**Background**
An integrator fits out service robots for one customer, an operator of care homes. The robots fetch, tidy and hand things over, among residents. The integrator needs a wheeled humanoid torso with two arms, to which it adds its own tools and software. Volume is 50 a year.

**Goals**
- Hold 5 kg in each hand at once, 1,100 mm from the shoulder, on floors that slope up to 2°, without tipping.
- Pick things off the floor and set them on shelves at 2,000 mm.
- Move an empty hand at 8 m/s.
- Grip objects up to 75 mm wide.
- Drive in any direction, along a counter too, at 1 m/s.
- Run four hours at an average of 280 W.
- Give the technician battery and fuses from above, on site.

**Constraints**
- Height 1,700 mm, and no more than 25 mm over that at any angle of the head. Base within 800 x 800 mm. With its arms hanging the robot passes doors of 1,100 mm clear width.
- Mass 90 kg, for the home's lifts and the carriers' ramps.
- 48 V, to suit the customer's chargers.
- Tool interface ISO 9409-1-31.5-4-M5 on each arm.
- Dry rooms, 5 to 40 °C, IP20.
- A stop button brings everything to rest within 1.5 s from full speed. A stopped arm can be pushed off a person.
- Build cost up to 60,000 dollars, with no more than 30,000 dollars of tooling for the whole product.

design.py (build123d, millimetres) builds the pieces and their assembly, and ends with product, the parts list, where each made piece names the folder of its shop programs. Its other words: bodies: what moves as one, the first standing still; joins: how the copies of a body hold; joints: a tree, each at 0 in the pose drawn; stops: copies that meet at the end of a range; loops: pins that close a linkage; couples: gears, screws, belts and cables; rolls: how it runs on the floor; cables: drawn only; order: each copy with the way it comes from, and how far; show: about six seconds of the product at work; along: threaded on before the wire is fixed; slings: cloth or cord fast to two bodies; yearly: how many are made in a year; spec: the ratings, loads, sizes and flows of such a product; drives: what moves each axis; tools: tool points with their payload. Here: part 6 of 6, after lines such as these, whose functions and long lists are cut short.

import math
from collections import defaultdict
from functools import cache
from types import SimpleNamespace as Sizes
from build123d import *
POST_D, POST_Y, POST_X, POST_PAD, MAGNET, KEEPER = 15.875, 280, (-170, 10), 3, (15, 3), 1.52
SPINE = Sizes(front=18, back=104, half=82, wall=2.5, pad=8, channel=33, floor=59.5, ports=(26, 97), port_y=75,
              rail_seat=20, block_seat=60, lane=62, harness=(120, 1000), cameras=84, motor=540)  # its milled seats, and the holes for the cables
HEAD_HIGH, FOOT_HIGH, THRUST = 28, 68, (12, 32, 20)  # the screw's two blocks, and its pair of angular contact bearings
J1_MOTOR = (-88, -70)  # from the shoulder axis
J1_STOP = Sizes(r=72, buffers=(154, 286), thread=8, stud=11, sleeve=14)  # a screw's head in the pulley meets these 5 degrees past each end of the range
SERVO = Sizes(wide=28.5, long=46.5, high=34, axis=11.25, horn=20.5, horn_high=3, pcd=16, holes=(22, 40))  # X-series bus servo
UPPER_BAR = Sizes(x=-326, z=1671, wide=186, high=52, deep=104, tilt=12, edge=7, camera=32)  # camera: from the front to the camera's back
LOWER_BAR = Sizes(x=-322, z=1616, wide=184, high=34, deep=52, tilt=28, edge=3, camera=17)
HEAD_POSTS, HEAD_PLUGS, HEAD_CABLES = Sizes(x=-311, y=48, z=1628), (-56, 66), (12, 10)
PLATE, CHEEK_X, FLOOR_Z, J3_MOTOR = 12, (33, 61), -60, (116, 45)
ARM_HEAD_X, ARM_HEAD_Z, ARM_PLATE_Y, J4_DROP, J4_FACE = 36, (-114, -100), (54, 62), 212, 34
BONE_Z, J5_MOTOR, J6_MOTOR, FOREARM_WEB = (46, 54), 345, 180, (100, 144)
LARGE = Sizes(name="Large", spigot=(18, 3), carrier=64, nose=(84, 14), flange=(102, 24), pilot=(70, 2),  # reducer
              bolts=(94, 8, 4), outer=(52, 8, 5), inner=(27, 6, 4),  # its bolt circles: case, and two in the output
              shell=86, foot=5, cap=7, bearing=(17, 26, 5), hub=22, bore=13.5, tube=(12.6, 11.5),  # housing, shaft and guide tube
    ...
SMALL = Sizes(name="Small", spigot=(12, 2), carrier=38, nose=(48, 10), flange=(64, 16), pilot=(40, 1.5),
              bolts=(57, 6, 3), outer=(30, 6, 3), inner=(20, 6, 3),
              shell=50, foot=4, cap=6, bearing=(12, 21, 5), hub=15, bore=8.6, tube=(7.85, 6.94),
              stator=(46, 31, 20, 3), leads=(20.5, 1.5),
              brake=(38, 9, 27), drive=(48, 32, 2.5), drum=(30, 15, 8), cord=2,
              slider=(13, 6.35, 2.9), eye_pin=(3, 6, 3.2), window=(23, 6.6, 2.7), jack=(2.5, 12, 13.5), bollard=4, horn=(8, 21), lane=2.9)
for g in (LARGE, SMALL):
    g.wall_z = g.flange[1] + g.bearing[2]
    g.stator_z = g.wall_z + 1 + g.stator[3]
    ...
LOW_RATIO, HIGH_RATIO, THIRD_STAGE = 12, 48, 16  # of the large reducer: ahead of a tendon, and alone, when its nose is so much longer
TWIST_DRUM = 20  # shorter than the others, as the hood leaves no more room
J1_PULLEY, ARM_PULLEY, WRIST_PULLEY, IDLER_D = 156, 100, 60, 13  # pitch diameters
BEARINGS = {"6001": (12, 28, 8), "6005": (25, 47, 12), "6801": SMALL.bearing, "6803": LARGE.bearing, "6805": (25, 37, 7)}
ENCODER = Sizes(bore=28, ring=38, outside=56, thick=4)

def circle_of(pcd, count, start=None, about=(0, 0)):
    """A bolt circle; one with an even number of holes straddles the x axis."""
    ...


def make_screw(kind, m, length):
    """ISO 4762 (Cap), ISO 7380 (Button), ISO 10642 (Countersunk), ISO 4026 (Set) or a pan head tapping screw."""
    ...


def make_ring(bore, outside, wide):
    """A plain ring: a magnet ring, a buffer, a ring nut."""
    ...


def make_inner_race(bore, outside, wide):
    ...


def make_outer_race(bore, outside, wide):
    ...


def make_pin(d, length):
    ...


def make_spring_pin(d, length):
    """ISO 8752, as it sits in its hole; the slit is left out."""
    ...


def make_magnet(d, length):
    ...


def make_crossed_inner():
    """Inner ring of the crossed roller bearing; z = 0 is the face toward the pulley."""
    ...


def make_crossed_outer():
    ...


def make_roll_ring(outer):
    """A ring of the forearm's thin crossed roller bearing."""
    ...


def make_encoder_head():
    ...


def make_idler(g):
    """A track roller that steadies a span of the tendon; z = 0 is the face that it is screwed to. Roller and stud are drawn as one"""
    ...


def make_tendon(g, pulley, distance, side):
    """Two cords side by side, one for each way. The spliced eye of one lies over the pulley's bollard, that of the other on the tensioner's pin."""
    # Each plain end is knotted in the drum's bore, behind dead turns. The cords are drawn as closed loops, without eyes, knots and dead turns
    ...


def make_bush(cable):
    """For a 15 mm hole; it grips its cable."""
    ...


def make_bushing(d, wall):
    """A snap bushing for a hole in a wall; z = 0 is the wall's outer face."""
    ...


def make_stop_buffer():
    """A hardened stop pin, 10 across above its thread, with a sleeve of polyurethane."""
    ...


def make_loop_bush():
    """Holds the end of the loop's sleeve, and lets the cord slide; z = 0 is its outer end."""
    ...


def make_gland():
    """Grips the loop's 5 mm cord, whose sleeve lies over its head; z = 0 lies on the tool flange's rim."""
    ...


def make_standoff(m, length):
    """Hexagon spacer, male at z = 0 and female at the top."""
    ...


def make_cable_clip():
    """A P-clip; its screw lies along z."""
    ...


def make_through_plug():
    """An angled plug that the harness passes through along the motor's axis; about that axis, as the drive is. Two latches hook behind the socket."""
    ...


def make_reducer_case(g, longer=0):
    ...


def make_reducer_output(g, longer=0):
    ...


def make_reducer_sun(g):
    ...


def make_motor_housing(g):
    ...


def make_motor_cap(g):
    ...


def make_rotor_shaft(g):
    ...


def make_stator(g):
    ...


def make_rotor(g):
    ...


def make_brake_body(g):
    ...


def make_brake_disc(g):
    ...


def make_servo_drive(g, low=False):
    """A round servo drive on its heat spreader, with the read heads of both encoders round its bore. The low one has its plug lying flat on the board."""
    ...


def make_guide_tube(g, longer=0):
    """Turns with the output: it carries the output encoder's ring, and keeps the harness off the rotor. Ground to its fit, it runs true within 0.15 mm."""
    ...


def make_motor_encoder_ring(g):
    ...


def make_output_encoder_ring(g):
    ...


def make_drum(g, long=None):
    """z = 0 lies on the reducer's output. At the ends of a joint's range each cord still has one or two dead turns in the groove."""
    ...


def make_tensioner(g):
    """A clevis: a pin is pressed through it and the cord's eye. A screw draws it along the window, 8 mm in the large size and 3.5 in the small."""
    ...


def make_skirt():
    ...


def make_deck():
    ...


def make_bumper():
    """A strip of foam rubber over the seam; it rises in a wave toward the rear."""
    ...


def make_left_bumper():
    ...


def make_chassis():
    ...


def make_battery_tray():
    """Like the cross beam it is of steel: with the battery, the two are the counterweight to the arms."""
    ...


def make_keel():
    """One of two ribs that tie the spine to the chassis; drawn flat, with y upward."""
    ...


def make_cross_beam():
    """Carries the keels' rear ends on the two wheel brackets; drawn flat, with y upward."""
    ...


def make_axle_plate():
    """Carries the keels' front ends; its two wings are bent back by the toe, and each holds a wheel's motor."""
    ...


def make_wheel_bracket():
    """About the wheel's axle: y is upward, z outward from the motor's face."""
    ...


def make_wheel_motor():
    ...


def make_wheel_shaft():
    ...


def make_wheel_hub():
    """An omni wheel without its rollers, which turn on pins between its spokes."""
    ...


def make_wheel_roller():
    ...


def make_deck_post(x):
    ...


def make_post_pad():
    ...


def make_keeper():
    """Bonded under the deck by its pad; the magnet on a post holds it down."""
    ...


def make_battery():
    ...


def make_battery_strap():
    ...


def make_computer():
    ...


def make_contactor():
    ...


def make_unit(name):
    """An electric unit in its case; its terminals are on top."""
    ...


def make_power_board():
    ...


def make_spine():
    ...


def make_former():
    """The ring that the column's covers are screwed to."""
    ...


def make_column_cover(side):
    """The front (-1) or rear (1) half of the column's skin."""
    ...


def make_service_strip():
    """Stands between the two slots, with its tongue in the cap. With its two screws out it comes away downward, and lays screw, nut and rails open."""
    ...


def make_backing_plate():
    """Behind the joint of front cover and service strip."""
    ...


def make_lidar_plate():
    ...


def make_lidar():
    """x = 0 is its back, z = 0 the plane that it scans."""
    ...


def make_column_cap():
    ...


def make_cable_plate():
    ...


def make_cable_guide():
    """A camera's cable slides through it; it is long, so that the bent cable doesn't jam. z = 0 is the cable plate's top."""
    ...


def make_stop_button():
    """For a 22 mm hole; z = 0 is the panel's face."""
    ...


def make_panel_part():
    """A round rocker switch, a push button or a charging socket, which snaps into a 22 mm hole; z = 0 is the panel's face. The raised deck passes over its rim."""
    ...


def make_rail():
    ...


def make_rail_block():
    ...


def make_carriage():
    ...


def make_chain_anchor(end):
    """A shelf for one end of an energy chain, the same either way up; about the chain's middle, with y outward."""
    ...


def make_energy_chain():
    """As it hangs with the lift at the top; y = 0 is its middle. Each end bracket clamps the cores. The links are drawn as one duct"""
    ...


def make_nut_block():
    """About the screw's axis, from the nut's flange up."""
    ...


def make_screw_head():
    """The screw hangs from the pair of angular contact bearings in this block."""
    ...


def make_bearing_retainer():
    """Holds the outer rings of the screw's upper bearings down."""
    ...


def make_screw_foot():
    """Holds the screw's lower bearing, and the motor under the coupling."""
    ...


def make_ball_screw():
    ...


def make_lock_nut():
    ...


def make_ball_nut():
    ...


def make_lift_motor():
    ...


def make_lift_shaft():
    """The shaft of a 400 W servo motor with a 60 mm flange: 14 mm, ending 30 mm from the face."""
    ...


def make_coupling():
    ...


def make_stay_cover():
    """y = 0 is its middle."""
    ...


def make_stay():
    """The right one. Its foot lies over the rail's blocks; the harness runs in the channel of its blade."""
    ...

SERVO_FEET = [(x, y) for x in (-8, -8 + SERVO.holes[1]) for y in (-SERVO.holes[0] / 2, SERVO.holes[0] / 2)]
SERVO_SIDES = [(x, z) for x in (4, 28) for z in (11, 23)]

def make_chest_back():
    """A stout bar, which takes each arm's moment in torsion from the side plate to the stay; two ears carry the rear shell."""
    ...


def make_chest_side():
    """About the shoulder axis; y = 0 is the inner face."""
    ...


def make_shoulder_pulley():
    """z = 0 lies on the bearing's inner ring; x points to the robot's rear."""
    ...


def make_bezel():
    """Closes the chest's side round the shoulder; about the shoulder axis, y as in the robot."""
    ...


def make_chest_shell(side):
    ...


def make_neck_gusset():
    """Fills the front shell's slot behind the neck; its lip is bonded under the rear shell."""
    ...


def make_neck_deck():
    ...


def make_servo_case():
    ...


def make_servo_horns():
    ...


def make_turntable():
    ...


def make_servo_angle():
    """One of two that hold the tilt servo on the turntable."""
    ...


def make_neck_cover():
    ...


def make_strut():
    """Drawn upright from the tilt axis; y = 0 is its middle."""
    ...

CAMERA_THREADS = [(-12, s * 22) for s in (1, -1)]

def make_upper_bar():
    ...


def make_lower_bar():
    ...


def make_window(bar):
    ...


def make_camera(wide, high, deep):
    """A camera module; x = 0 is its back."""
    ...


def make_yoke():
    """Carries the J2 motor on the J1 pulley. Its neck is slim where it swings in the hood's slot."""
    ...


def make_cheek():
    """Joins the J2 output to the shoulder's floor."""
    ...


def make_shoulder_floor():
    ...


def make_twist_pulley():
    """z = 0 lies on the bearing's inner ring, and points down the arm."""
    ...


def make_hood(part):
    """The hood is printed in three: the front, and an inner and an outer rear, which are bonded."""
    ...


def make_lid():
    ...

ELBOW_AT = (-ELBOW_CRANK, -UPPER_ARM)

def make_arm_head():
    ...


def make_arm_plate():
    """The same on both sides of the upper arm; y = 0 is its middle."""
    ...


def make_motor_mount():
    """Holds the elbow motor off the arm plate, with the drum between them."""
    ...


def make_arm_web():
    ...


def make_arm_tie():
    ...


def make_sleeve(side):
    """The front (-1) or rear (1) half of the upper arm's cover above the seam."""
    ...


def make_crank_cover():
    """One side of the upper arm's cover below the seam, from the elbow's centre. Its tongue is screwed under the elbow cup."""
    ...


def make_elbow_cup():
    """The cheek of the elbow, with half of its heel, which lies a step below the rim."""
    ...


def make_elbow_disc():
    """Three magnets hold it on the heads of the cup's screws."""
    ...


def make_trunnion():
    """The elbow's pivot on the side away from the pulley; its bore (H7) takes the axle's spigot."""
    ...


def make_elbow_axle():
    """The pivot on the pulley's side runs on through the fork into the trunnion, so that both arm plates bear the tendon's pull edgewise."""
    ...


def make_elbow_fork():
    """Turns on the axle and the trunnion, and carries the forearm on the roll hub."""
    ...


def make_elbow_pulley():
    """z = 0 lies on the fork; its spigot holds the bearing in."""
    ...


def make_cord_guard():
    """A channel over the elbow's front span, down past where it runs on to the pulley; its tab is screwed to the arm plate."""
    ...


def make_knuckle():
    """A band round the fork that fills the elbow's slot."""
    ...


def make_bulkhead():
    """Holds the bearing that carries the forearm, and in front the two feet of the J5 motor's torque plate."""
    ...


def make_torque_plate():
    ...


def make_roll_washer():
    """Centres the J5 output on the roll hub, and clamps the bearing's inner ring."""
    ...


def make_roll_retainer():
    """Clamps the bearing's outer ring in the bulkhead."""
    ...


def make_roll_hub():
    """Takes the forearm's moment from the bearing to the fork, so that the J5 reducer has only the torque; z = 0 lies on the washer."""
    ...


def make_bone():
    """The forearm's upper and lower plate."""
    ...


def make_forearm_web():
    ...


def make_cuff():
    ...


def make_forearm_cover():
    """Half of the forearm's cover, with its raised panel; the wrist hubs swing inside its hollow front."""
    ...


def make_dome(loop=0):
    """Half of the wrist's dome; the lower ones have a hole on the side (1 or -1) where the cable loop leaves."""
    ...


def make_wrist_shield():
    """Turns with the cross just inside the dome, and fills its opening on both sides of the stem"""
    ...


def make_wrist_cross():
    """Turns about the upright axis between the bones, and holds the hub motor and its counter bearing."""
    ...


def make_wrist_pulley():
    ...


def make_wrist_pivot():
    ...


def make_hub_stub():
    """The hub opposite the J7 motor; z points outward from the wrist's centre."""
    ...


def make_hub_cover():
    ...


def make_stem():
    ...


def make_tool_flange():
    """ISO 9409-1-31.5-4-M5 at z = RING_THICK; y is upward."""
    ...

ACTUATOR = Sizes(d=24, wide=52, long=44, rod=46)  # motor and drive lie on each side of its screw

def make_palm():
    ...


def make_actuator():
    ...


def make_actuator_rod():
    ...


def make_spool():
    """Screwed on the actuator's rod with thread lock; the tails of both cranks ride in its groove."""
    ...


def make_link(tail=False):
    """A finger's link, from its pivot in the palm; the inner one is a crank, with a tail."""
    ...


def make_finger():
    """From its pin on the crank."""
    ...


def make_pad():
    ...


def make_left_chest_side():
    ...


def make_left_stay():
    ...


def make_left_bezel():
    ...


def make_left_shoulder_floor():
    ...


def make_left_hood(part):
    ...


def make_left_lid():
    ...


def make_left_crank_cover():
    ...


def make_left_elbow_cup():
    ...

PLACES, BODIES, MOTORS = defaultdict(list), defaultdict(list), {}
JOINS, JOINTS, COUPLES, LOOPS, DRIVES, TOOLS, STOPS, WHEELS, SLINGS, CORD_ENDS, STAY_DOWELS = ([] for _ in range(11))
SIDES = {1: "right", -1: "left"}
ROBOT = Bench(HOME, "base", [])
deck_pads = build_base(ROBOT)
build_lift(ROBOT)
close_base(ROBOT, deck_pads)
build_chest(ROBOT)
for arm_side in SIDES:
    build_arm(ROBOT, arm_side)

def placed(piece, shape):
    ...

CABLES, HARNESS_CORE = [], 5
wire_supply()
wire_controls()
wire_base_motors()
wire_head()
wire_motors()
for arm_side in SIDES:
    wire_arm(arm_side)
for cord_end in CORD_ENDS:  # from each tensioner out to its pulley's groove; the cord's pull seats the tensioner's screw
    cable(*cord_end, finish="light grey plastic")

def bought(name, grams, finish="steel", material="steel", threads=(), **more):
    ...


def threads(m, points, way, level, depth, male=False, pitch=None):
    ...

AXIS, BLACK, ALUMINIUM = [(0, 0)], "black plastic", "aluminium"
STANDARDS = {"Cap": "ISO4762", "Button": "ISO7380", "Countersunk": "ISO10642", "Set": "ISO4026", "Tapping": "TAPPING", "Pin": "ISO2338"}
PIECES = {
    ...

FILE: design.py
    "Reset button": bought("snap-in push button 22 mm, 24 V 1 A", 12, "blue plastic", "PA6"),
    "Release button": bought("snap-in push button 22 mm, momentary, 24 V 10 A", 14, "yellow plastic", "PA6"),
    "Charging socket": bought("snap-in charging socket 22 mm, 60 V 10 A", 14, BLACK, "PA6"),
    "Stop button": bought("emergency stop button 22 mm, two break contacts 60 V 2 A", 25, "red plastic", "PA6",
                          threads(22, AXIS, "-Z", 0, 12, male=True, pitch=1)),
    "Stop button nut": bought("ring nut M22x1", 2, BLACK, "PA6", threads(22, AXIS, "+Z", 0, 5, pitch=1)),
    **{f"Cable bush {d}": bought(f"cable grommet with strain relief, {d} mm in a 15 mm hole", 3, "light grey plastic", "rubber") for d in HEAD_CABLES},
    **{f"Bushing {d}": bought(f"snap bushing for a {d} mm hole", 1, BLACK, "PA6") for d in (8, 16, 24)},
    "Cable clip": bought("P-clip for 11 mm, screw M3", 1, BLACK, "PA6"),
    "Through plug": bought("latching angled through plug, 2 x 70 A and 8 signals", 14, BLACK, "PA6"),
    "Stop buffer": bought("hardened stop pin M8 with a polyurethane sleeve 14 x 8", 10, "black rubber", "steel",
                          threads(J1_STOP.thread, AXIS, "-Z", 0, J1_STOP.stud, male=True)),
    "Loop bush": bought("sleeve fitting 16 mm for a 12 mm sleeve, with a smooth flared bore", 3, "light grey plastic", "PA6"),
    "Loop gland": bought("cable gland 8 mm for a 5 mm cord", 2, "light grey plastic", "PA6"),
    "Head servo": bought("bus servo 24 V 4 N m with encoder", 70, BLACK, "PA6",
                         [*threads(2.5, SERVO_FEET, "+Z", 0, 5), *threads(2.5, SERVO_SIDES, "+Y", -SERVO.wide / 2, 4),
                          *threads(2.5, SERVO_SIDES, "-Y", SERVO.wide / 2, 4)]),
    "Head servo horns": bought("bus servo 24 V 4 N m with encoder", 12, ALUMINIUM, ALUMINIUM,
                               [*threads(2.5, circle_of(SERVO.pcd, 4), "+Z", -SERVO.horn_high, SERVO.horn_high),
                                *threads(2.5, circle_of(SERVO.pcd, 4), "-Z", SERVO.high + SERVO.horn_high, SERVO.horn_high)]),
    "Depth camera": bought("depth camera 124 mm, GMSL on coax, 12 V 3 W", 115, BLACK, ALUMINIUM, threads(3, CAMERA_THREADS, "+Z", -14.5, 6)),
    "Stereo camera": bought("stereo colour camera 150 mm, GMSL on coax, 12 V 2 W", 45, BLACK, "ABS"),
    "Crossed roller inner ring": bought("crossed roller bearing 35 x 95 x 15, rings counterbored from opposite faces", 200),
    "Crossed roller outer ring": bought("crossed roller bearing 35 x 95 x 15, rings counterbored from opposite faces", 420),
    "Roll bearing inner ring": bought("thin crossed roller bearing 60 x 76 x 8, static rating 7.3 kN", 42),
    "Roll bearing outer ring": bought("thin crossed roller bearing 60 x 76 x 8, static rating 7.3 kN", 50),
    "Joint encoder ring": bought("absolute ring encoder 28 mm bore, magnet ring", 10),
    "Joint encoder head": bought("absolute ring encoder 28 mm bore, read head 5 V", 9, "green plastic", "FR4"),
    **{f"{name} tendon": bought(f"pair of heat-set HMPE cords {g.cord} mm, {12 if g is LARGE else 5} kN, each with one spliced eye, for the {name.lower()}", grams,
                                "light grey plastic", "HMPE cord", flexible=True)
       for name, g, grams in (("Shoulder", LARGE, 8), ("Twist", LARGE, 6), ("Elbow", LARGE, 11), ("Wrist", SMALL, 4))},
    "Low servo drive": bought("round servo drive 48 mm, 48 V 10 A, 20 A peak, CAN, monitored safe stop, two encoder heads, with side-entry plug", 19, "green plastic", "FR4"),
    "Grip actuator": bought("linear servo actuator 24 V 30 W 1000 N, 10 mm/s, self-locking", 180, "black paint", ALUMINIUM),
    "Grip actuator rod": bought("linear servo actuator 24 V 30 W 1000 N, 10 mm/s, self-locking", 7, threads=threads(4, AXIS, "+Z", ACTUATOR.rod, 6, male=True)),
    **{f"Spacer M3x{n}": bought(f"hexagon spacer M3 x {n}, male and female", round(0.2 * n), "brass", "brass",
                                [*threads(3, AXIS, "-Z", 0, 4.5, male=True), *threads(3, AXIS, "-Z", n, 7)]) for n in (10, 45, 70)},
    **{f"Spring pin {d}x{length}": bought(f"spring pin ISO 8752 {d} x {length}", grams, material="spring steel")
       for d, length, grams in ((4, 12, 0.8), (6, 24, 3.5))},
    **{f"Magnet {size}": {"bought": f"MAGNET {size}"} for size in ("5x7", "15x3")},
    **{name: {"bought": f"BEARING {name.split()[1]}"} for name in PLACES if name.startswith("Bearing 6")},
    **{name: {"bought": f"{STANDARDS[name.split()[0]]} {name.split(',')[0].split()[-1]}"} for name in PLACES if name.split()[0] in STANDARDS},
}
for g, motor, brake, amps, grams in ((LARGE, "80 x 30, 48 V 750 W 3 N m", "10 W, holds 4 N m, slips at 3.2 N m", 35, (400, 210, 45, 215, 28)),
                                    (SMALL, "46 x 20, 48 V 150 W 0.6 N m", "5 W, 0.8 N m", 10, (110, 55, 18, 52, 8))):
    PIECES |= {
        f"{g.name} stator": bought(f"frameless motor {motor}", grams[0], "copper"),
        f"{g.name} rotor": bought(f"frameless motor {motor}", grams[1]),
        f"{g.name} servo drive": bought(f"round servo drive {g.drive[0]} mm, 48 V {amps} A, {2 * amps} A peak, CAN, monitored safe stop, two encoder heads",
                                        grams[2], "green plastic", "FR4"),
        f"{g.name} brake": bought(f"spring-applied brake {g.brake[0]} mm, 24 V {brake}", grams[3]),
        f"{g.name} brake disc": bought(f"spring-applied brake {g.brake[0]} mm, 24 V {brake}", grams[4]),
        f"{g.name} motor encoder ring": bought(f"encoder magnet ring, bore {g.bearing[0]}", 4),
        f"{g.name} output encoder ring": bought(f"encoder magnet ring, bore {g.tube[0]:.1f}", 5),
        f"{g.name} idler": bought(f"track roller {IDLER_D} mm on a stud M5, {g.name.lower()}", 12,
                                  threads=threads(5, AXIS, "-Z", 0, 9 if g is LARGE else 7, male=True)),
    }
for g, ratio, torque, longer, grams in ((LARGE, LOW_RATIO, 40, 0, (260, 170, 15)), (LARGE, HIGH_RATIO, 140, THIRD_STAGE, (635, 450, 15)),
                                        (SMALL, 15, 10, 0, (70, 55, 7)), (SMALL, 30, 18, 0, (70, 55, 7))):
    name = f"Reducer {g.name.lower()} {ratio}"
    reducer = f"hollow planetary reducer {g.flange[0]} x {g.flange[1] + longer} mm, {ratio}:1, {torque} N m, {2 * torque} N m peak, with crossed roller output bearing"
    holes = [hole for pcd, count, m in (g.outer, g.inner) for hole in threads(m, circle_of(pcd, count), "+Z", -longer, g.sun_z - 0.5)]
    PIECES |= {f"{name} case": bought(reducer, grams[0], ALUMINIUM), f"{name} output": bought(reducer, grams[1], threads=holes), f"{name} sun": bought(reducer, grams[2])}


def arms(*values):
    joints = (("shoulder pitch", 1), ("shoulder roll", 1), ("arm twist", -1), ("elbow pitch", 1), ("forearm roll", -1), ("wrist yaw", -1), ("wrist pitch", 1),
              ("grip", 1))
    return {f"{side} {joint}": value * (1 if s > 0 else mirror) for s, side in SIDES.items() for (joint, mirror), value in zip(joints, values)}


if __name__ == "__main__":
    assembly = Compound(children=[
        *placed("Chassis", make_chassis()),  # Chassis
        *placed("Spine", make_spine()),  # Spine
        *placed("Bushing 16", make_bushing(16, SPINE.wall)),  # Bushing 16
        *placed("Bushing 24", make_bushing(24, SPINE.wall)),  # Bushing 24
        *placed("Keel", make_keel()),  # Keel
        *placed("Axle plate", make_axle_plate()),  # Axle plate
        *placed("Wheel motor", make_wheel_motor()),  # Wheel motor
        *placed("Wheel motor shaft", make_wheel_shaft()),  # Wheel motor shaft
        *placed("Wheel hub", make_wheel_hub()),  # Wheel hub
        *placed("Wheel roller", make_wheel_roller()),  # Wheel roller
        *placed("Wheel bracket", make_wheel_bracket()),  # Wheel bracket
        *placed("Cross beam", make_cross_beam()),  # Cross beam
        *placed("Battery tray", make_battery_tray()),  # Battery tray
        *placed("Battery", make_battery()),  # Battery
        *placed("Battery strap", make_battery_strap()),  # Battery strap
        *placed("Computer", make_computer()),  # Computer
        *placed("Contactor", make_contactor()),  # Contactor
        *placed("Converter", make_unit("Converter")),  # Converter
        *placed("Fuse block", make_unit("Fuse block")),  # Fuse block
        *placed("Brake chopper", make_unit("Brake chopper")),  # Brake chopper
        *placed("Safety controller", make_unit("Safety controller")),  # Safety controller
        *placed("Inertial sensor", make_unit("Inertial sensor")),  # Inertial sensor
        *placed("Radar", make_unit("Radar")),  # Radar
        *placed("Front deck post", make_deck_post(POST_X[0])),  # Front deck post
        *placed("Keeper", make_keeper()),  # Keeper
        *placed("Post pad", make_post_pad()),  # Post pad
        *placed("Rear deck post", make_deck_post(POST_X[1])),  # Rear deck post
        *placed("Power board", make_power_board()),  # Power board
        *placed("Former", make_former()),  # Former
        *placed("Lidar plate", make_lidar_plate()),  # Lidar plate
        *placed("Lidar", make_lidar()),  # Lidar
        *placed("Rail", make_rail()),  # Rail
        *placed("Ball screw", make_ball_screw()),  # Ball screw
        *placed("Ball nut", make_ball_nut()),  # Ball nut
        *placed("Nut block", make_nut_block()),  # Nut block
        *placed("Buffer", make_ring(17, 29, 10)),  # Buffer
        *placed("Screw head", make_screw_head()),  # Screw head
        *placed("Thrust pair inner rings", make_inner_race(*THRUST)),  # Thrust pair inner rings
        *placed("Thrust pair outer rings", make_outer_race(*THRUST)),  # Thrust pair outer rings
        *placed("Lock nut", make_lock_nut()),  # Lock nut
        *placed("Bearing retainer", make_bearing_retainer()),  # Bearing retainer
        *placed("Screw foot", make_screw_foot()),  # Screw foot
        *placed("Coupling", make_coupling()),  # Coupling
        *placed("Lift motor", make_lift_motor()),  # Lift motor
        *placed("Lift motor shaft", make_lift_shaft()),  # Lift motor shaft
        *placed("Front column cover", make_column_cover(-1)),  # Front column cover
        *placed("Rear column cover", make_column_cover(1)),  # Rear column cover
        *placed("Deck", make_deck()),  # Deck
        *placed("Main switch", make_panel_part()),  # Main switch
        *placed("Reset button", make_panel_part()),  # Reset button
        *placed("Release button", make_panel_part()),  # Release button
        *placed("Charging socket", make_panel_part()),  # Charging socket
        *placed("Skirt", make_skirt()),  # Skirt
        *placed("Right bumper", make_bumper()),  # Right bumper
        *placed("Left bumper", make_left_bumper()),  # Left bumper
        *placed("Backing plate", make_backing_plate()),  # Backing plate
        *placed("Carriage", make_carriage()),  # Carriage
        *placed("Stay cover", make_stay_cover()),  # Stay cover
        *placed("Lower chain anchor", make_chain_anchor("Lower")),  # Lower chain anchor
        *placed("Upper chain anchor", make_chain_anchor("Upper")),  # Upper chain anchor
        *placed("Energy chain", make_energy_chain()),  # Energy chain
        *placed("Right stay", make_stay()),  # Right stay
        *placed("Left stay", make_left_stay()),  # Left stay
        *placed("Rail block", make_rail_block()),  # Rail block
        *placed("Service strip", make_service_strip()),  # Service strip
        *placed("Column cap", make_column_cap()),  # Column cap
        *placed("Cable plate", make_cable_plate()),  # Cable plate
        *placed("Cable guide", make_cable_guide()),  # Cable guide
        *placed("Cable bush 12", make_bush(12)),  # Cable bush 12
        *placed("Cable bush 10", make_bush(10)),  # Cable bush 10
        *placed("Stop button", make_stop_button()),  # Stop button
        *placed("Stop button nut", make_ring(22, 28, 5)),  # Stop button nut
        *placed("Chest back", make_chest_back()),  # Chest back
        *placed("Neck deck", make_neck_deck()),  # Neck deck
        *placed("Head servo", make_servo_case()),  # Head servo
        *placed("Head servo horns", make_servo_horns()),  # Head servo horns
        *placed("Turntable", make_turntable()),  # Turntable
        *placed("Bushing 8", make_bushing(8, 4)),  # Bushing 8
        *placed("Right chest side", make_chest_side()),  # Right chest side
        *placed("Left chest side", make_left_chest_side()),  # Left chest side
        *placed("Crossed roller inner ring", make_crossed_inner()),  # Crossed roller inner ring
        *placed("Crossed roller outer ring", make_crossed_outer()),  # Crossed roller outer ring
        *placed("Large motor housing", make_motor_housing(LARGE)),  # Large motor housing
        *placed("Large stator", make_stator(LARGE)),  # Large stator
        *placed("Large rotor shaft", make_rotor_shaft(LARGE)),  # Large rotor shaft
        *placed("Large rotor", make_rotor(LARGE)),  # Large rotor
        *placed("Large motor cap", make_motor_cap(LARGE)),  # Large motor cap
        *placed("Large brake", make_brake_body(LARGE)),  # Large brake
        *placed("Large brake disc", make_brake_disc(LARGE)),  # Large brake disc
        *placed("Large motor encoder ring", make_motor_encoder_ring(LARGE)),  # Large motor encoder ring
        *placed("Large servo drive", make_servo_drive(LARGE)),  # Large servo drive
        *placed("Reducer large 12 case", make_reducer_case(LARGE)),  # Reducer large 12 case
        *placed("Reducer large 12 output", make_reducer_output(LARGE)),  # Reducer large 12 output
        *placed("Reducer large 12 sun", make_reducer_sun(LARGE)),  # Reducer large 12 sun
        *placed("Large guide tube", make_guide_tube(LARGE)),  # Large guide tube
        *placed("Large output encoder ring", make_output_encoder_ring(LARGE)),  # Large output encoder ring
        *placed("Large drum", make_drum(LARGE)),  # Large drum
        *placed("Large idler", make_idler(LARGE)),  # Large idler
        *placed("Stop buffer", make_stop_buffer()),  # Stop buffer
        *placed("Shoulder pulley", make_shoulder_pulley()),  # Shoulder pulley
        *placed("Large tensioner", make_tensioner(LARGE)),  # Large tensioner
        *placed("Yoke", make_yoke()),  # Yoke
        *placed("Joint encoder ring", make_ring(ENCODER.bore, ENCODER.ring, ENCODER.thick)),  # Joint encoder ring
        *placed("Joint encoder head", make_encoder_head()),  # Joint encoder head
        *placed("Shoulder tendon", make_tendon(LARGE, J1_PULLEY, math.hypot(*J1_MOTOR), 1)),  # Shoulder tendon

        *placed("Right bezel", make_bezel()),  # Right bezel
        *placed("Left bezel", make_left_bezel()),  # Left bezel
        *placed("Rear chest shell", make_chest_shell(1)),  # Rear chest shell
        *placed("Neck gusset", make_neck_gusset()),  # Neck gusset
        *placed("Servo angle", make_servo_angle()),  # Servo angle
        *placed("Strut", make_strut()),  # Strut
        *placed("Neck cover", make_neck_cover()),  # Neck cover
        *placed("Lower head bar", make_lower_bar()),  # Lower head bar
        *placed("Upper head bar", make_upper_bar()),  # Upper head bar
        *placed("Depth camera", make_camera(124, 29, 26)),  # Depth camera
        *placed("Stereo camera", make_camera(150, 16, 12)),  # Stereo camera
        *placed("Upper window", make_window(UPPER_BAR)),  # Upper window
        *placed("Lower window", make_window(LOWER_BAR)),  # Lower window
        *placed("Front chest shell", make_chest_shell(-1)),  # Front chest shell
        *placed("Reducer large 48 case", make_reducer_case(LARGE, THIRD_STAGE)),  # Reducer large 48 case
        *placed("Reducer large 48 output", make_reducer_output(LARGE, THIRD_STAGE)),  # Reducer large 48 output
        *placed("Reducer large 48 sun", make_reducer_sun(LARGE)),  # Reducer large 48 sun
        *placed("Long guide tube", make_guide_tube(LARGE, THIRD_STAGE)),  # Long guide tube
        *placed("Right shoulder floor", make_shoulder_floor()),  # Right shoulder floor
        *placed("Cheek", make_cheek()),  # Cheek
        *placed("Through plug", make_through_plug()),  # Through plug
        *placed("Cable clip", make_cable_clip()),  # Cable clip
        *placed("Twist pulley", make_twist_pulley()),  # Twist pulley
        *placed("Arm plate", make_arm_plate()),  # Arm plate
        *placed("Elbow axle", make_elbow_axle()),  # Elbow axle
        *placed("Trunnion", make_trunnion()),  # Trunnion
        *placed("Motor mount", make_motor_mount()),  # Motor mount
        *placed("Arm web", make_arm_web()),  # Arm web
        *placed("Arm tie", make_arm_tie()),  # Arm tie
        *placed("Elbow fork", make_elbow_fork()),  # Elbow fork
        *placed("Elbow pulley", make_elbow_pulley()),  # Elbow pulley
        *placed("Bone", make_bone()),  # Bone
        *placed("Small motor housing", make_motor_housing(SMALL)),  # Small motor housing
        *placed("Small stator", make_stator(SMALL)),  # Small stator
        *placed("Small rotor shaft", make_rotor_shaft(SMALL)),  # Small rotor shaft
        *placed("Small rotor", make_rotor(SMALL)),  # Small rotor
        *placed("Small motor cap", make_motor_cap(SMALL)),  # Small motor cap
        *placed("Small brake", make_brake_body(SMALL)),  # Small brake
        *placed("Small brake disc", make_brake_disc(SMALL)),  # Small brake disc
        *placed("Small motor encoder ring", make_motor_encoder_ring(SMALL)),  # Small motor encoder ring
        *placed("Small servo drive", make_servo_drive(SMALL)),  # Small servo drive
        *placed("Low servo drive", make_servo_drive(SMALL, low=True)),  # Low servo drive
        *placed("Reducer small 15 case", make_reducer_case(SMALL)),  # Reducer small 15 case
        *placed("Reducer small 15 output", make_reducer_output(SMALL)),  # Reducer small 15 output
        *placed("Reducer small 15 sun", make_reducer_sun(SMALL)),  # Reducer small 15 sun
        *placed("Small guide tube", make_guide_tube(SMALL)),  # Small guide tube
        *placed("Small output encoder ring", make_output_encoder_ring(SMALL)),  # Small output encoder ring
        *placed("Small drum", make_drum(SMALL)),  # Small drum
        *placed("Small idler", make_idler(SMALL)),  # Small idler
        *placed("Bulkhead", make_bulkhead()),  # Bulkhead
        *placed("Torque plate", make_torque_plate()),  # Torque plate
        *placed("Reducer small 30 case", make_reducer_case(SMALL)),  # Reducer small 30 case
        *placed("Reducer small 30 output", make_reducer_output(SMALL)),  # Reducer small 30 output
        *placed("Reducer small 30 sun", make_reducer_sun(SMALL)),  # Reducer small 30 sun
        *placed("Roll washer", make_roll_washer()),  # Roll washer
        *placed("Roll bearing inner ring", make_roll_ring(outer=False)),  # Roll bearing inner ring
        *placed("Roll bearing outer ring", make_roll_ring(outer=True)),  # Roll bearing outer ring
        *placed("Roll hub", make_roll_hub()),  # Roll hub
        *placed("Roll retainer", make_roll_retainer()),  # Roll retainer
        *placed("Forearm web", make_forearm_web()),  # Forearm web
        *placed("Wrist cross", make_wrist_cross()),  # Wrist cross
        *placed("Stem", make_stem()),  # Stem
        *placed("Hub stub", make_hub_stub()),  # Hub stub
        *placed("Hub cover", make_hub_cover()),  # Hub cover
        *placed("Wrist shield", make_wrist_shield()),  # Wrist shield
        *placed("Wrist pulley", make_wrist_pulley()),  # Wrist pulley
        *placed("Small tensioner", make_tensioner(SMALL)),  # Small tensioner
        *placed("Wrist pivot", make_wrist_pivot()),  # Wrist pivot
        *placed("Wrist tendon", make_tendon(SMALL, WRIST_PULLEY, J6_MOTOR, 1)),  # Wrist tendon
        *placed("Cuff", make_cuff()),  # Cuff
        *placed("Forearm cover", make_forearm_cover()),  # Forearm cover
        *placed("Upper dome", make_dome()),  # Upper dome
        *placed("Right lower dome", make_dome(-1)),  # Right lower dome
        *placed("Loop bush", make_loop_bush()),  # Loop bush
        *placed("Knuckle", make_knuckle()),  # Knuckle
        *placed("Elbow tendon", make_tendon(LARGE, ARM_PULLEY, math.dist(ELBOW_AT, (0, -J4_DROP)), -1)),  # Elbow tendon
        *placed("Cord guard", make_cord_guard()),  # Cord guard
        *placed("Arm head", make_arm_head()),  # Arm head
        *placed("Twist drum", make_drum(LARGE, TWIST_DRUM)),  # Twist drum
        *placed("Twist tendon", make_tendon(LARGE, ARM_PULLEY, math.hypot(*J3_MOTOR), -1)),  # Twist tendon
        *placed("Right inner hood", make_hood("inner")),  # Right inner hood
        *placed("Right outer hood", make_hood("outer")),  # Right outer hood
        *placed("Right front hood", make_hood("front")),  # Right front hood
        *placed("Right lid", make_lid()),  # Right lid
        *placed("Right crank cover", make_crank_cover()),  # Right crank cover
        *placed("Right elbow cup", make_elbow_cup()),  # Right elbow cup
        *placed("Elbow disc", make_elbow_disc()),  # Elbow disc
        *placed("Left crank cover", make_left_crank_cover()),  # Left crank cover
        *placed("Left elbow cup", make_left_elbow_cup()),  # Left elbow cup
        *placed("Front sleeve", make_sleeve(-1)),  # Front sleeve
        *placed("Rear sleeve", make_sleeve(1)),  # Rear sleeve
        *placed("Palm", make_palm()),  # Palm
        *placed("Grip actuator", make_actuator()),  # Grip actuator
        *placed("Grip actuator rod", make_actuator_rod()),  # Grip actuator rod
        *placed("Spool", make_spool()),  # Spool
        *placed("Crank", make_link(tail=True)),  # Crank
        *placed("Link", make_link()),  # Link
        *placed("Finger", make_finger()),  # Finger
        *placed("Finger pad", make_pad()),  # Finger pad
        *placed("Tool flange", make_tool_flange()),  # Tool flange
        *placed("Loop gland", make_gland()),  # Loop gland
        *placed("Left shoulder floor", make_left_shoulder_floor()),  # Left shoulder floor
        *placed("Left lower dome", make_dome(1)),  # Left lower dome
        *placed("Left inner hood", make_left_hood("inner")),  # Left inner hood
        *placed("Left outer hood", make_left_hood("outer")),  # Left outer hood
        *placed("Left front hood", make_left_hood("front")),  # Left front hood
        *placed("Left lid", make_left_lid()),  # Left lid
        *placed("Bearing 6001 inner ring", make_inner_race(*BEARINGS["6001"])),  # Bearing 6001 inner ring
        *placed("Bearing 6001 outer ring", make_outer_race(*BEARINGS["6001"])),  # Bearing 6001 outer ring
        *placed("Bearing 6005 inner ring", make_inner_race(*BEARINGS["6005"])),  # Bearing 6005 inner ring
        *placed("Bearing 6005 outer ring", make_outer_race(*BEARINGS["6005"])),  # Bearing 6005 outer ring
        *placed("Bearing 6801 inner ring", make_inner_race(*BEARINGS["6801"])),  # Bearing 6801 inner ring
        *placed("Bearing 6801 outer ring", make_outer_race(*BEARINGS["6801"])),  # Bearing 6801 outer ring
        *placed("Bearing 6803 inner ring", make_inner_race(*BEARINGS["6803"])),  # Bearing 6803 inner ring
        *placed("Bearing 6803 outer ring", make_outer_race(*BEARINGS["6803"])),  # Bearing 6803 outer ring
        *placed("Bearing 6805 inner ring", make_inner_race(*BEARINGS["6805"])),  # Bearing 6805 inner ring
        *placed("Bearing 6805 outer ring", make_outer_race(*BEARINGS["6805"])),  # Bearing 6805 outer ring
        *placed("Magnet 15x3", make_magnet(*MAGNET)),  # Magnet 15x3
        *placed("Magnet 5x7", make_magnet(5, 7)),  # Magnet 5x7
        *placed("Button screw M3x8, nylon patch", make_screw("Button", 3, 8)),  # Button screw M3x8, nylon patch
        *placed("Button screw M3x8, thread lock", make_screw("Button", 3, 8)),  # Button screw M3x8, thread lock
        *placed("Button screw M4x10, thread lock", make_screw("Button", 4, 10)),  # Button screw M4x10, thread lock
        *placed("Button screw M4x8, nylon patch", make_screw("Button", 4, 8)),  # Button screw M4x8, nylon patch
        *placed("Button screw M4x8, thread lock", make_screw("Button", 4, 8)),  # Button screw M4x8, thread lock
        *placed("Button screw M5x16, thread lock", make_screw("Button", 5, 16)),  # Button screw M5x16, thread lock
        *placed("Cap screw M2.5x12, thread lock", make_screw("Cap", 2.5, 12)),  # Cap screw M2.5x12, thread lock
        *placed("Cap screw M2.5x16, thread lock", make_screw("Cap", 2.5, 16)),  # Cap screw M2.5x16, thread lock
        *placed("Cap screw M2.5x8, thread lock", make_screw("Cap", 2.5, 8)),  # Cap screw M2.5x8, thread lock
        *placed("Cap screw M3x12, thread lock", make_screw("Cap", 3, 12)),  # Cap screw M3x12, thread lock
        *placed("Cap screw M3x16, thread lock", make_screw("Cap", 3, 16)),  # Cap screw M3x16, thread lock
        *placed("Cap screw M3x25, thread lock", make_screw("Cap", 3, 25)),  # Cap screw M3x25, thread lock
        *placed("Cap screw M3x6, thread lock", make_screw("Cap", 3, 6)),  # Cap screw M3x6, thread lock
        *placed("Cap screw M3x8, thread lock", make_screw("Cap", 3, 8)),  # Cap screw M3x8, thread lock
        *placed("Cap screw M4x10, thread lock", make_screw("Cap", 4, 10)),  # Cap screw M4x10, thread lock
        *placed("Cap screw M4x12, thread lock", make_screw("Cap", 4, 12)),  # Cap screw M4x12, thread lock
        *placed("Cap screw M4x16, nylon patch", make_screw("Cap", 4, 16)),  # Cap screw M4x16, nylon patch
        *placed("Cap screw M4x16, thread lock", make_screw("Cap", 4, 16)),  # Cap screw M4x16, thread lock
        *placed("Cap screw M4x20, thread lock", make_screw("Cap", 4, 20)),  # Cap screw M4x20, thread lock
        *placed("Cap screw M4x25, thread lock", make_screw("Cap", 4, 25)),  # Cap screw M4x25, thread lock
        *placed("Cap screw M4x40, thread lock", make_screw("Cap", 4, 40)),  # Cap screw M4x40, thread lock
        *placed("Cap screw M4x8, nylon patch", make_screw("Cap", 4, 8)),  # Cap screw M4x8, nylon patch
        *placed("Cap screw M4x8, thread lock", make_screw("Cap", 4, 8)),  # Cap screw M4x8, thread lock
        *placed("Cap screw M5x12, thread lock", make_screw("Cap", 5, 12)),  # Cap screw M5x12, thread lock
        *placed("Cap screw M5x16, thread lock", make_screw("Cap", 5, 16)),  # Cap screw M5x16, thread lock
        *placed("Cap screw M5x20, thread lock", make_screw("Cap", 5, 20)),  # Cap screw M5x20, thread lock
        *placed("Cap screw M5x8, nylon patch", make_screw("Cap", 5, 8)),  # Cap screw M5x8, nylon patch
        *placed("Cap screw M5x8, thread lock", make_screw("Cap", 5, 8)),  # Cap screw M5x8, thread lock
        *placed("Cap screw M6x16, thread lock", make_screw("Cap", 6, 16)),  # Cap screw M6x16, thread lock
        *placed("Cap screw M6x20, thread lock", make_screw("Cap", 6, 20)),  # Cap screw M6x20, thread lock
        *placed("Cap screw M6x25, thread lock", make_screw("Cap", 6, 25)),  # Cap screw M6x25, thread lock
        *placed("Cap screw M6x60, thread lock", make_screw("Cap", 6, 60)),  # Cap screw M6x60, thread lock
        *placed("Cap screw M8x40, thread lock", make_screw("Cap", 8, 40)),  # Cap screw M8x40, thread lock
        *placed("Countersunk screw M2.5x6, thread lock", make_screw("Countersunk", 2.5, 6)),  # Countersunk screw M2.5x6, thread lock
        *placed("Countersunk screw M3x10, thread lock", make_screw("Countersunk", 3, 10)),  # Countersunk screw M3x10, thread lock
        *placed("Countersunk screw M3x16, thread lock", make_screw("Countersunk", 3, 16)),  # Countersunk screw M3x16, thread lock
        *placed("Countersunk screw M4x10, thread lock", make_screw("Countersunk", 4, 10)),  # Countersunk screw M4x10, thread lock
        *placed("Countersunk screw M4x16, thread lock", make_screw("Countersunk", 4, 16)),  # Countersunk screw M4x16, thread lock
        *placed("Countersunk screw M5x10, thread lock", make_screw("Countersunk", 5, 10)),  # Countersunk screw M5x10, thread lock
        *placed("Countersunk screw M5x20, thread lock", make_screw("Countersunk", 5, 20)),  # Countersunk screw M5x20, thread lock
        *placed("Pin 3x6", make_pin(3, 6)),  # Pin 3x6
        *placed("Pin 4x10", make_pin(4, 10)),  # Pin 4x10
        *placed("Pin 4x22", make_pin(4, 22)),  # Pin 4x22
        *placed("Pin 4x32", make_pin(4, 32)),  # Pin 4x32
        *placed("Pin 5x10", make_pin(5, 10)),  # Pin 5x10
        *placed("Set screw M3x3, thread lock", make_screw("Set", 3, 3)),  # Set screw M3x3, thread lock
        *placed("Set screw M3x4, thread lock", make_screw("Set", 3, 4)),  # Set screw M3x4, thread lock
        *placed("Spacer M3x10", make_standoff(3, 10)),  # Spacer M3x10
        *placed("Spacer M3x45", make_standoff(3, 45)),  # Spacer M3x45
        *placed("Spacer M3x70", make_standoff(3, 70)),  # Spacer M3x70
        *placed("Spring pin 4x12", make_spring_pin(4, 12)),  # Spring pin 4x12
        *placed("Spring pin 6x24", make_spring_pin(6, 24)),  # Spring pin 6x24
        *placed("Tapping screw 2.9x16", make_screw("Tapping", 2.9, 16)),  # Tapping screw 2.9x16
        *placed("Tapping screw 2.9x19", make_screw("Tapping", 2.9, 19)),  # Tapping screw 2.9x19
        *placed("Tapping screw 2.9x9.5", make_screw("Tapping", 2.9, 9.5)),  # Tapping screw 2.9x9.5
    ])

product = {
    "name": "Wheeled dual-arm humanoid, column version",
    "yearly": 50,
    "pieces": PIECES,
    "bodies": dict(BODIES),
    "joins": JOINS,
    "joints": JOINTS,
    "stops": STOPS,
    "loops": LOOPS,
    "slings": SLINGS,
    "couples": COUPLES,
    "drives": DRIVES,
    # With 5 kg in each hand at full reach the centre of mass is 152 mm behind the front wheels' contact: 171 N m hold the robot up, to a slope of 9.4 degrees.
    # If the power fails there, the J1 brakes slip at 150 N m, 32 above what gravity asks; it takes at least 85 at each shoulder to lift the rear wheels.
    # The safety controller works the load's moment out from the joints' angles and torques. It sets 32 mm aside for a slope of 2 degrees and, while the base drives,
    # 94 mm for its stop. J1 gets no more torque over gravity than the rest bears, 14 N m at each shoulder there, and no more speed than that stops in 0.2 s.
    # Under 160 mm it holds the base to 0.1 m/s; under 130 mm it stops every move outward.
    # With the same load and the elbows bent, as drawn, it is 264 mm behind: the base tips at 3 m/s2, and is never driven or stopped at over 1 m/s2.
    "tools": TOOLS,
    "rolls": {"along": [-1, 0, 0], "wheels": WHEELS},
    # Electrics
    # Battery: 48 V 30 Ah, with a main outlet fused at 100 A and an auxiliary one fused at 15 A; charged through its socket and F6 (10 A).
    # Drives' rail: 48 V from the main outlet through two contactors in series to the fuse block, on 16 mm2. Its fuses are 70 A for each arm (6 mm2),
    #   40 A for the power board (15 A for each wheel, 20 A for the lift) and 30 A for the brake chopper, which burns at 56 V what the pack can't take back.
    #   The controller holds the sum of all drives to 100 A; their peaks last under a second, which fuses and cores bear.
    # Switched rail: 48 V from the auxiliary outlet through F7 (10 A) and the main switch, to the converter and the pre-charge.
    # 24 V rail: 15 A from the converter, for the computer (2.5 A), the safety controller with both contactors' coils (F8) and the drives' logic (F9 to F11).
    # Safe 24 V: from that rail through two relays in series, for all nineteen brakes, both grippers and the head servos (F12 to F14).
    # Stop button: each of its two contacts has a channel of the safety controller, which opens both stop lines at once. Each drive then ramps down by itself,
    #   watches its ramp, and turns its torque off and closes its brake at rest or on leaving the ramp: arms and lift within 0.2 s, the base at 1 m/s2.
    #   After 1.3 s two timed outputs drop both contactors and both relays, whatever software and drives do.
    #   Every arm axis and the lift has a brake. The wheels' brakes are small (0.2 N m), so that a loss of power doesn't throw the robot over.
    #   The reset button starts it again if the contactors' mirror contacts and both relays were seen open; the contactors close 1 s after the pre-charge.
    # Release button: while it is held it feeds the safe 24 V past both relays, with the drives' rail dead. Finding that with the stop lines open, the grippers open,
    #   and the arm and wheel drives short their windings and lift their brakes, so that arms and base can be pushed off a person. The lift stays braked.
    # Radars: five, on two chains of the safety bus, look out through the skirt, with a gap up to 0.7 m off the front corners that is still to be closed. A person within 1.5 m slows the base to 0.3 m/s, and within 0.5 m stops it.
    #   A person within 2.5 m holds the hands to 0.25 m/s.
    # Wheels and lift: each motor has its own drive, encoder and brake, on a 7 mm hybrid cable (48 V, 24 V, safe 24 V, CAN, two stop lines) from the power board.
    #   The lift's encoder is absolute over its whole stroke.
    # Arms: two power cores from the fuse block and an eight-way control cable from the board run up the spine, by an energy chain to the chest,
    #   and from drive to drive, J1 to J4. Behind a 15 A fuse in J4's plug a 6 mm hybrid cable (2 x 1.5 and 6 x 0.25 mm2) goes on to J5 and J6;
    #   the same plug holds a 3 A fuse for the safe 24 V on its thin cores.
    #   Behind 10 A there, the wrist's 5 mm cord (2 x 0.75 and 6 x 0.25 mm2) feeds the gripper, and J7 by two cores of 0.75 mm2 and a flat cable for the rest.
    #   Each round drive (35 A large, 10 A small) feeds its stator and its brake by short leads,
    #   reads rotor and output under its own board, and reads the joint encoder of J1, J3, J4 or J6 by a lead.
    # Head: both servos hang on the bus port of the right J1 drive; each camera has a coaxial cable to the computer, which also feeds it.
    # Computer: three CAN buses by one cable to the power board; lidar and inertial sensor by USB. There is no fan.
    "cables": CABLES,
    "order": ROBOT.steps,
    "show": [
        {"move": {"roll": 350, "head pan": 25, **arms(20, 25, 0, 25, 0, 0, 0, 8)}, "seconds": 1.2},
        {"move": {"lift": -280, "head pan": 0, "head tilt": 25, **arms(40, 12, 18, -35, 0, -15, -15, 8)}, "seconds": 1.4},
        {"move": arms(40, 12, 18, -35, 0, -15, -15, 2), "seconds": 0.4},
        {"move": {"lift": -40, "head tilt": -10, **arms(45, 35, 25, 25, 70, 40, 12, 2)}, "seconds": 1.3},
        {"move": {"lift": -160, "head pan": -50, "head tilt": 15, **arms(25, 55, -30, -30, -40, 0, -40, 8)}, "seconds": 1.3},
        {"move": {"roll": 0, "lift": 0, "head pan": 0, "head tilt": 0, **arms(0, 0, 0, 0, 0, 0, 0, 0)}, "seconds": 1.2},
    ],
    "spec": {"grams": 90000, "size": [None, None, 1700], "volts": 48, "watts": 280, "run_hours": 4, "ip": 20, "mates": [["Tool flange-1", "PCD 31.5"]]},
}
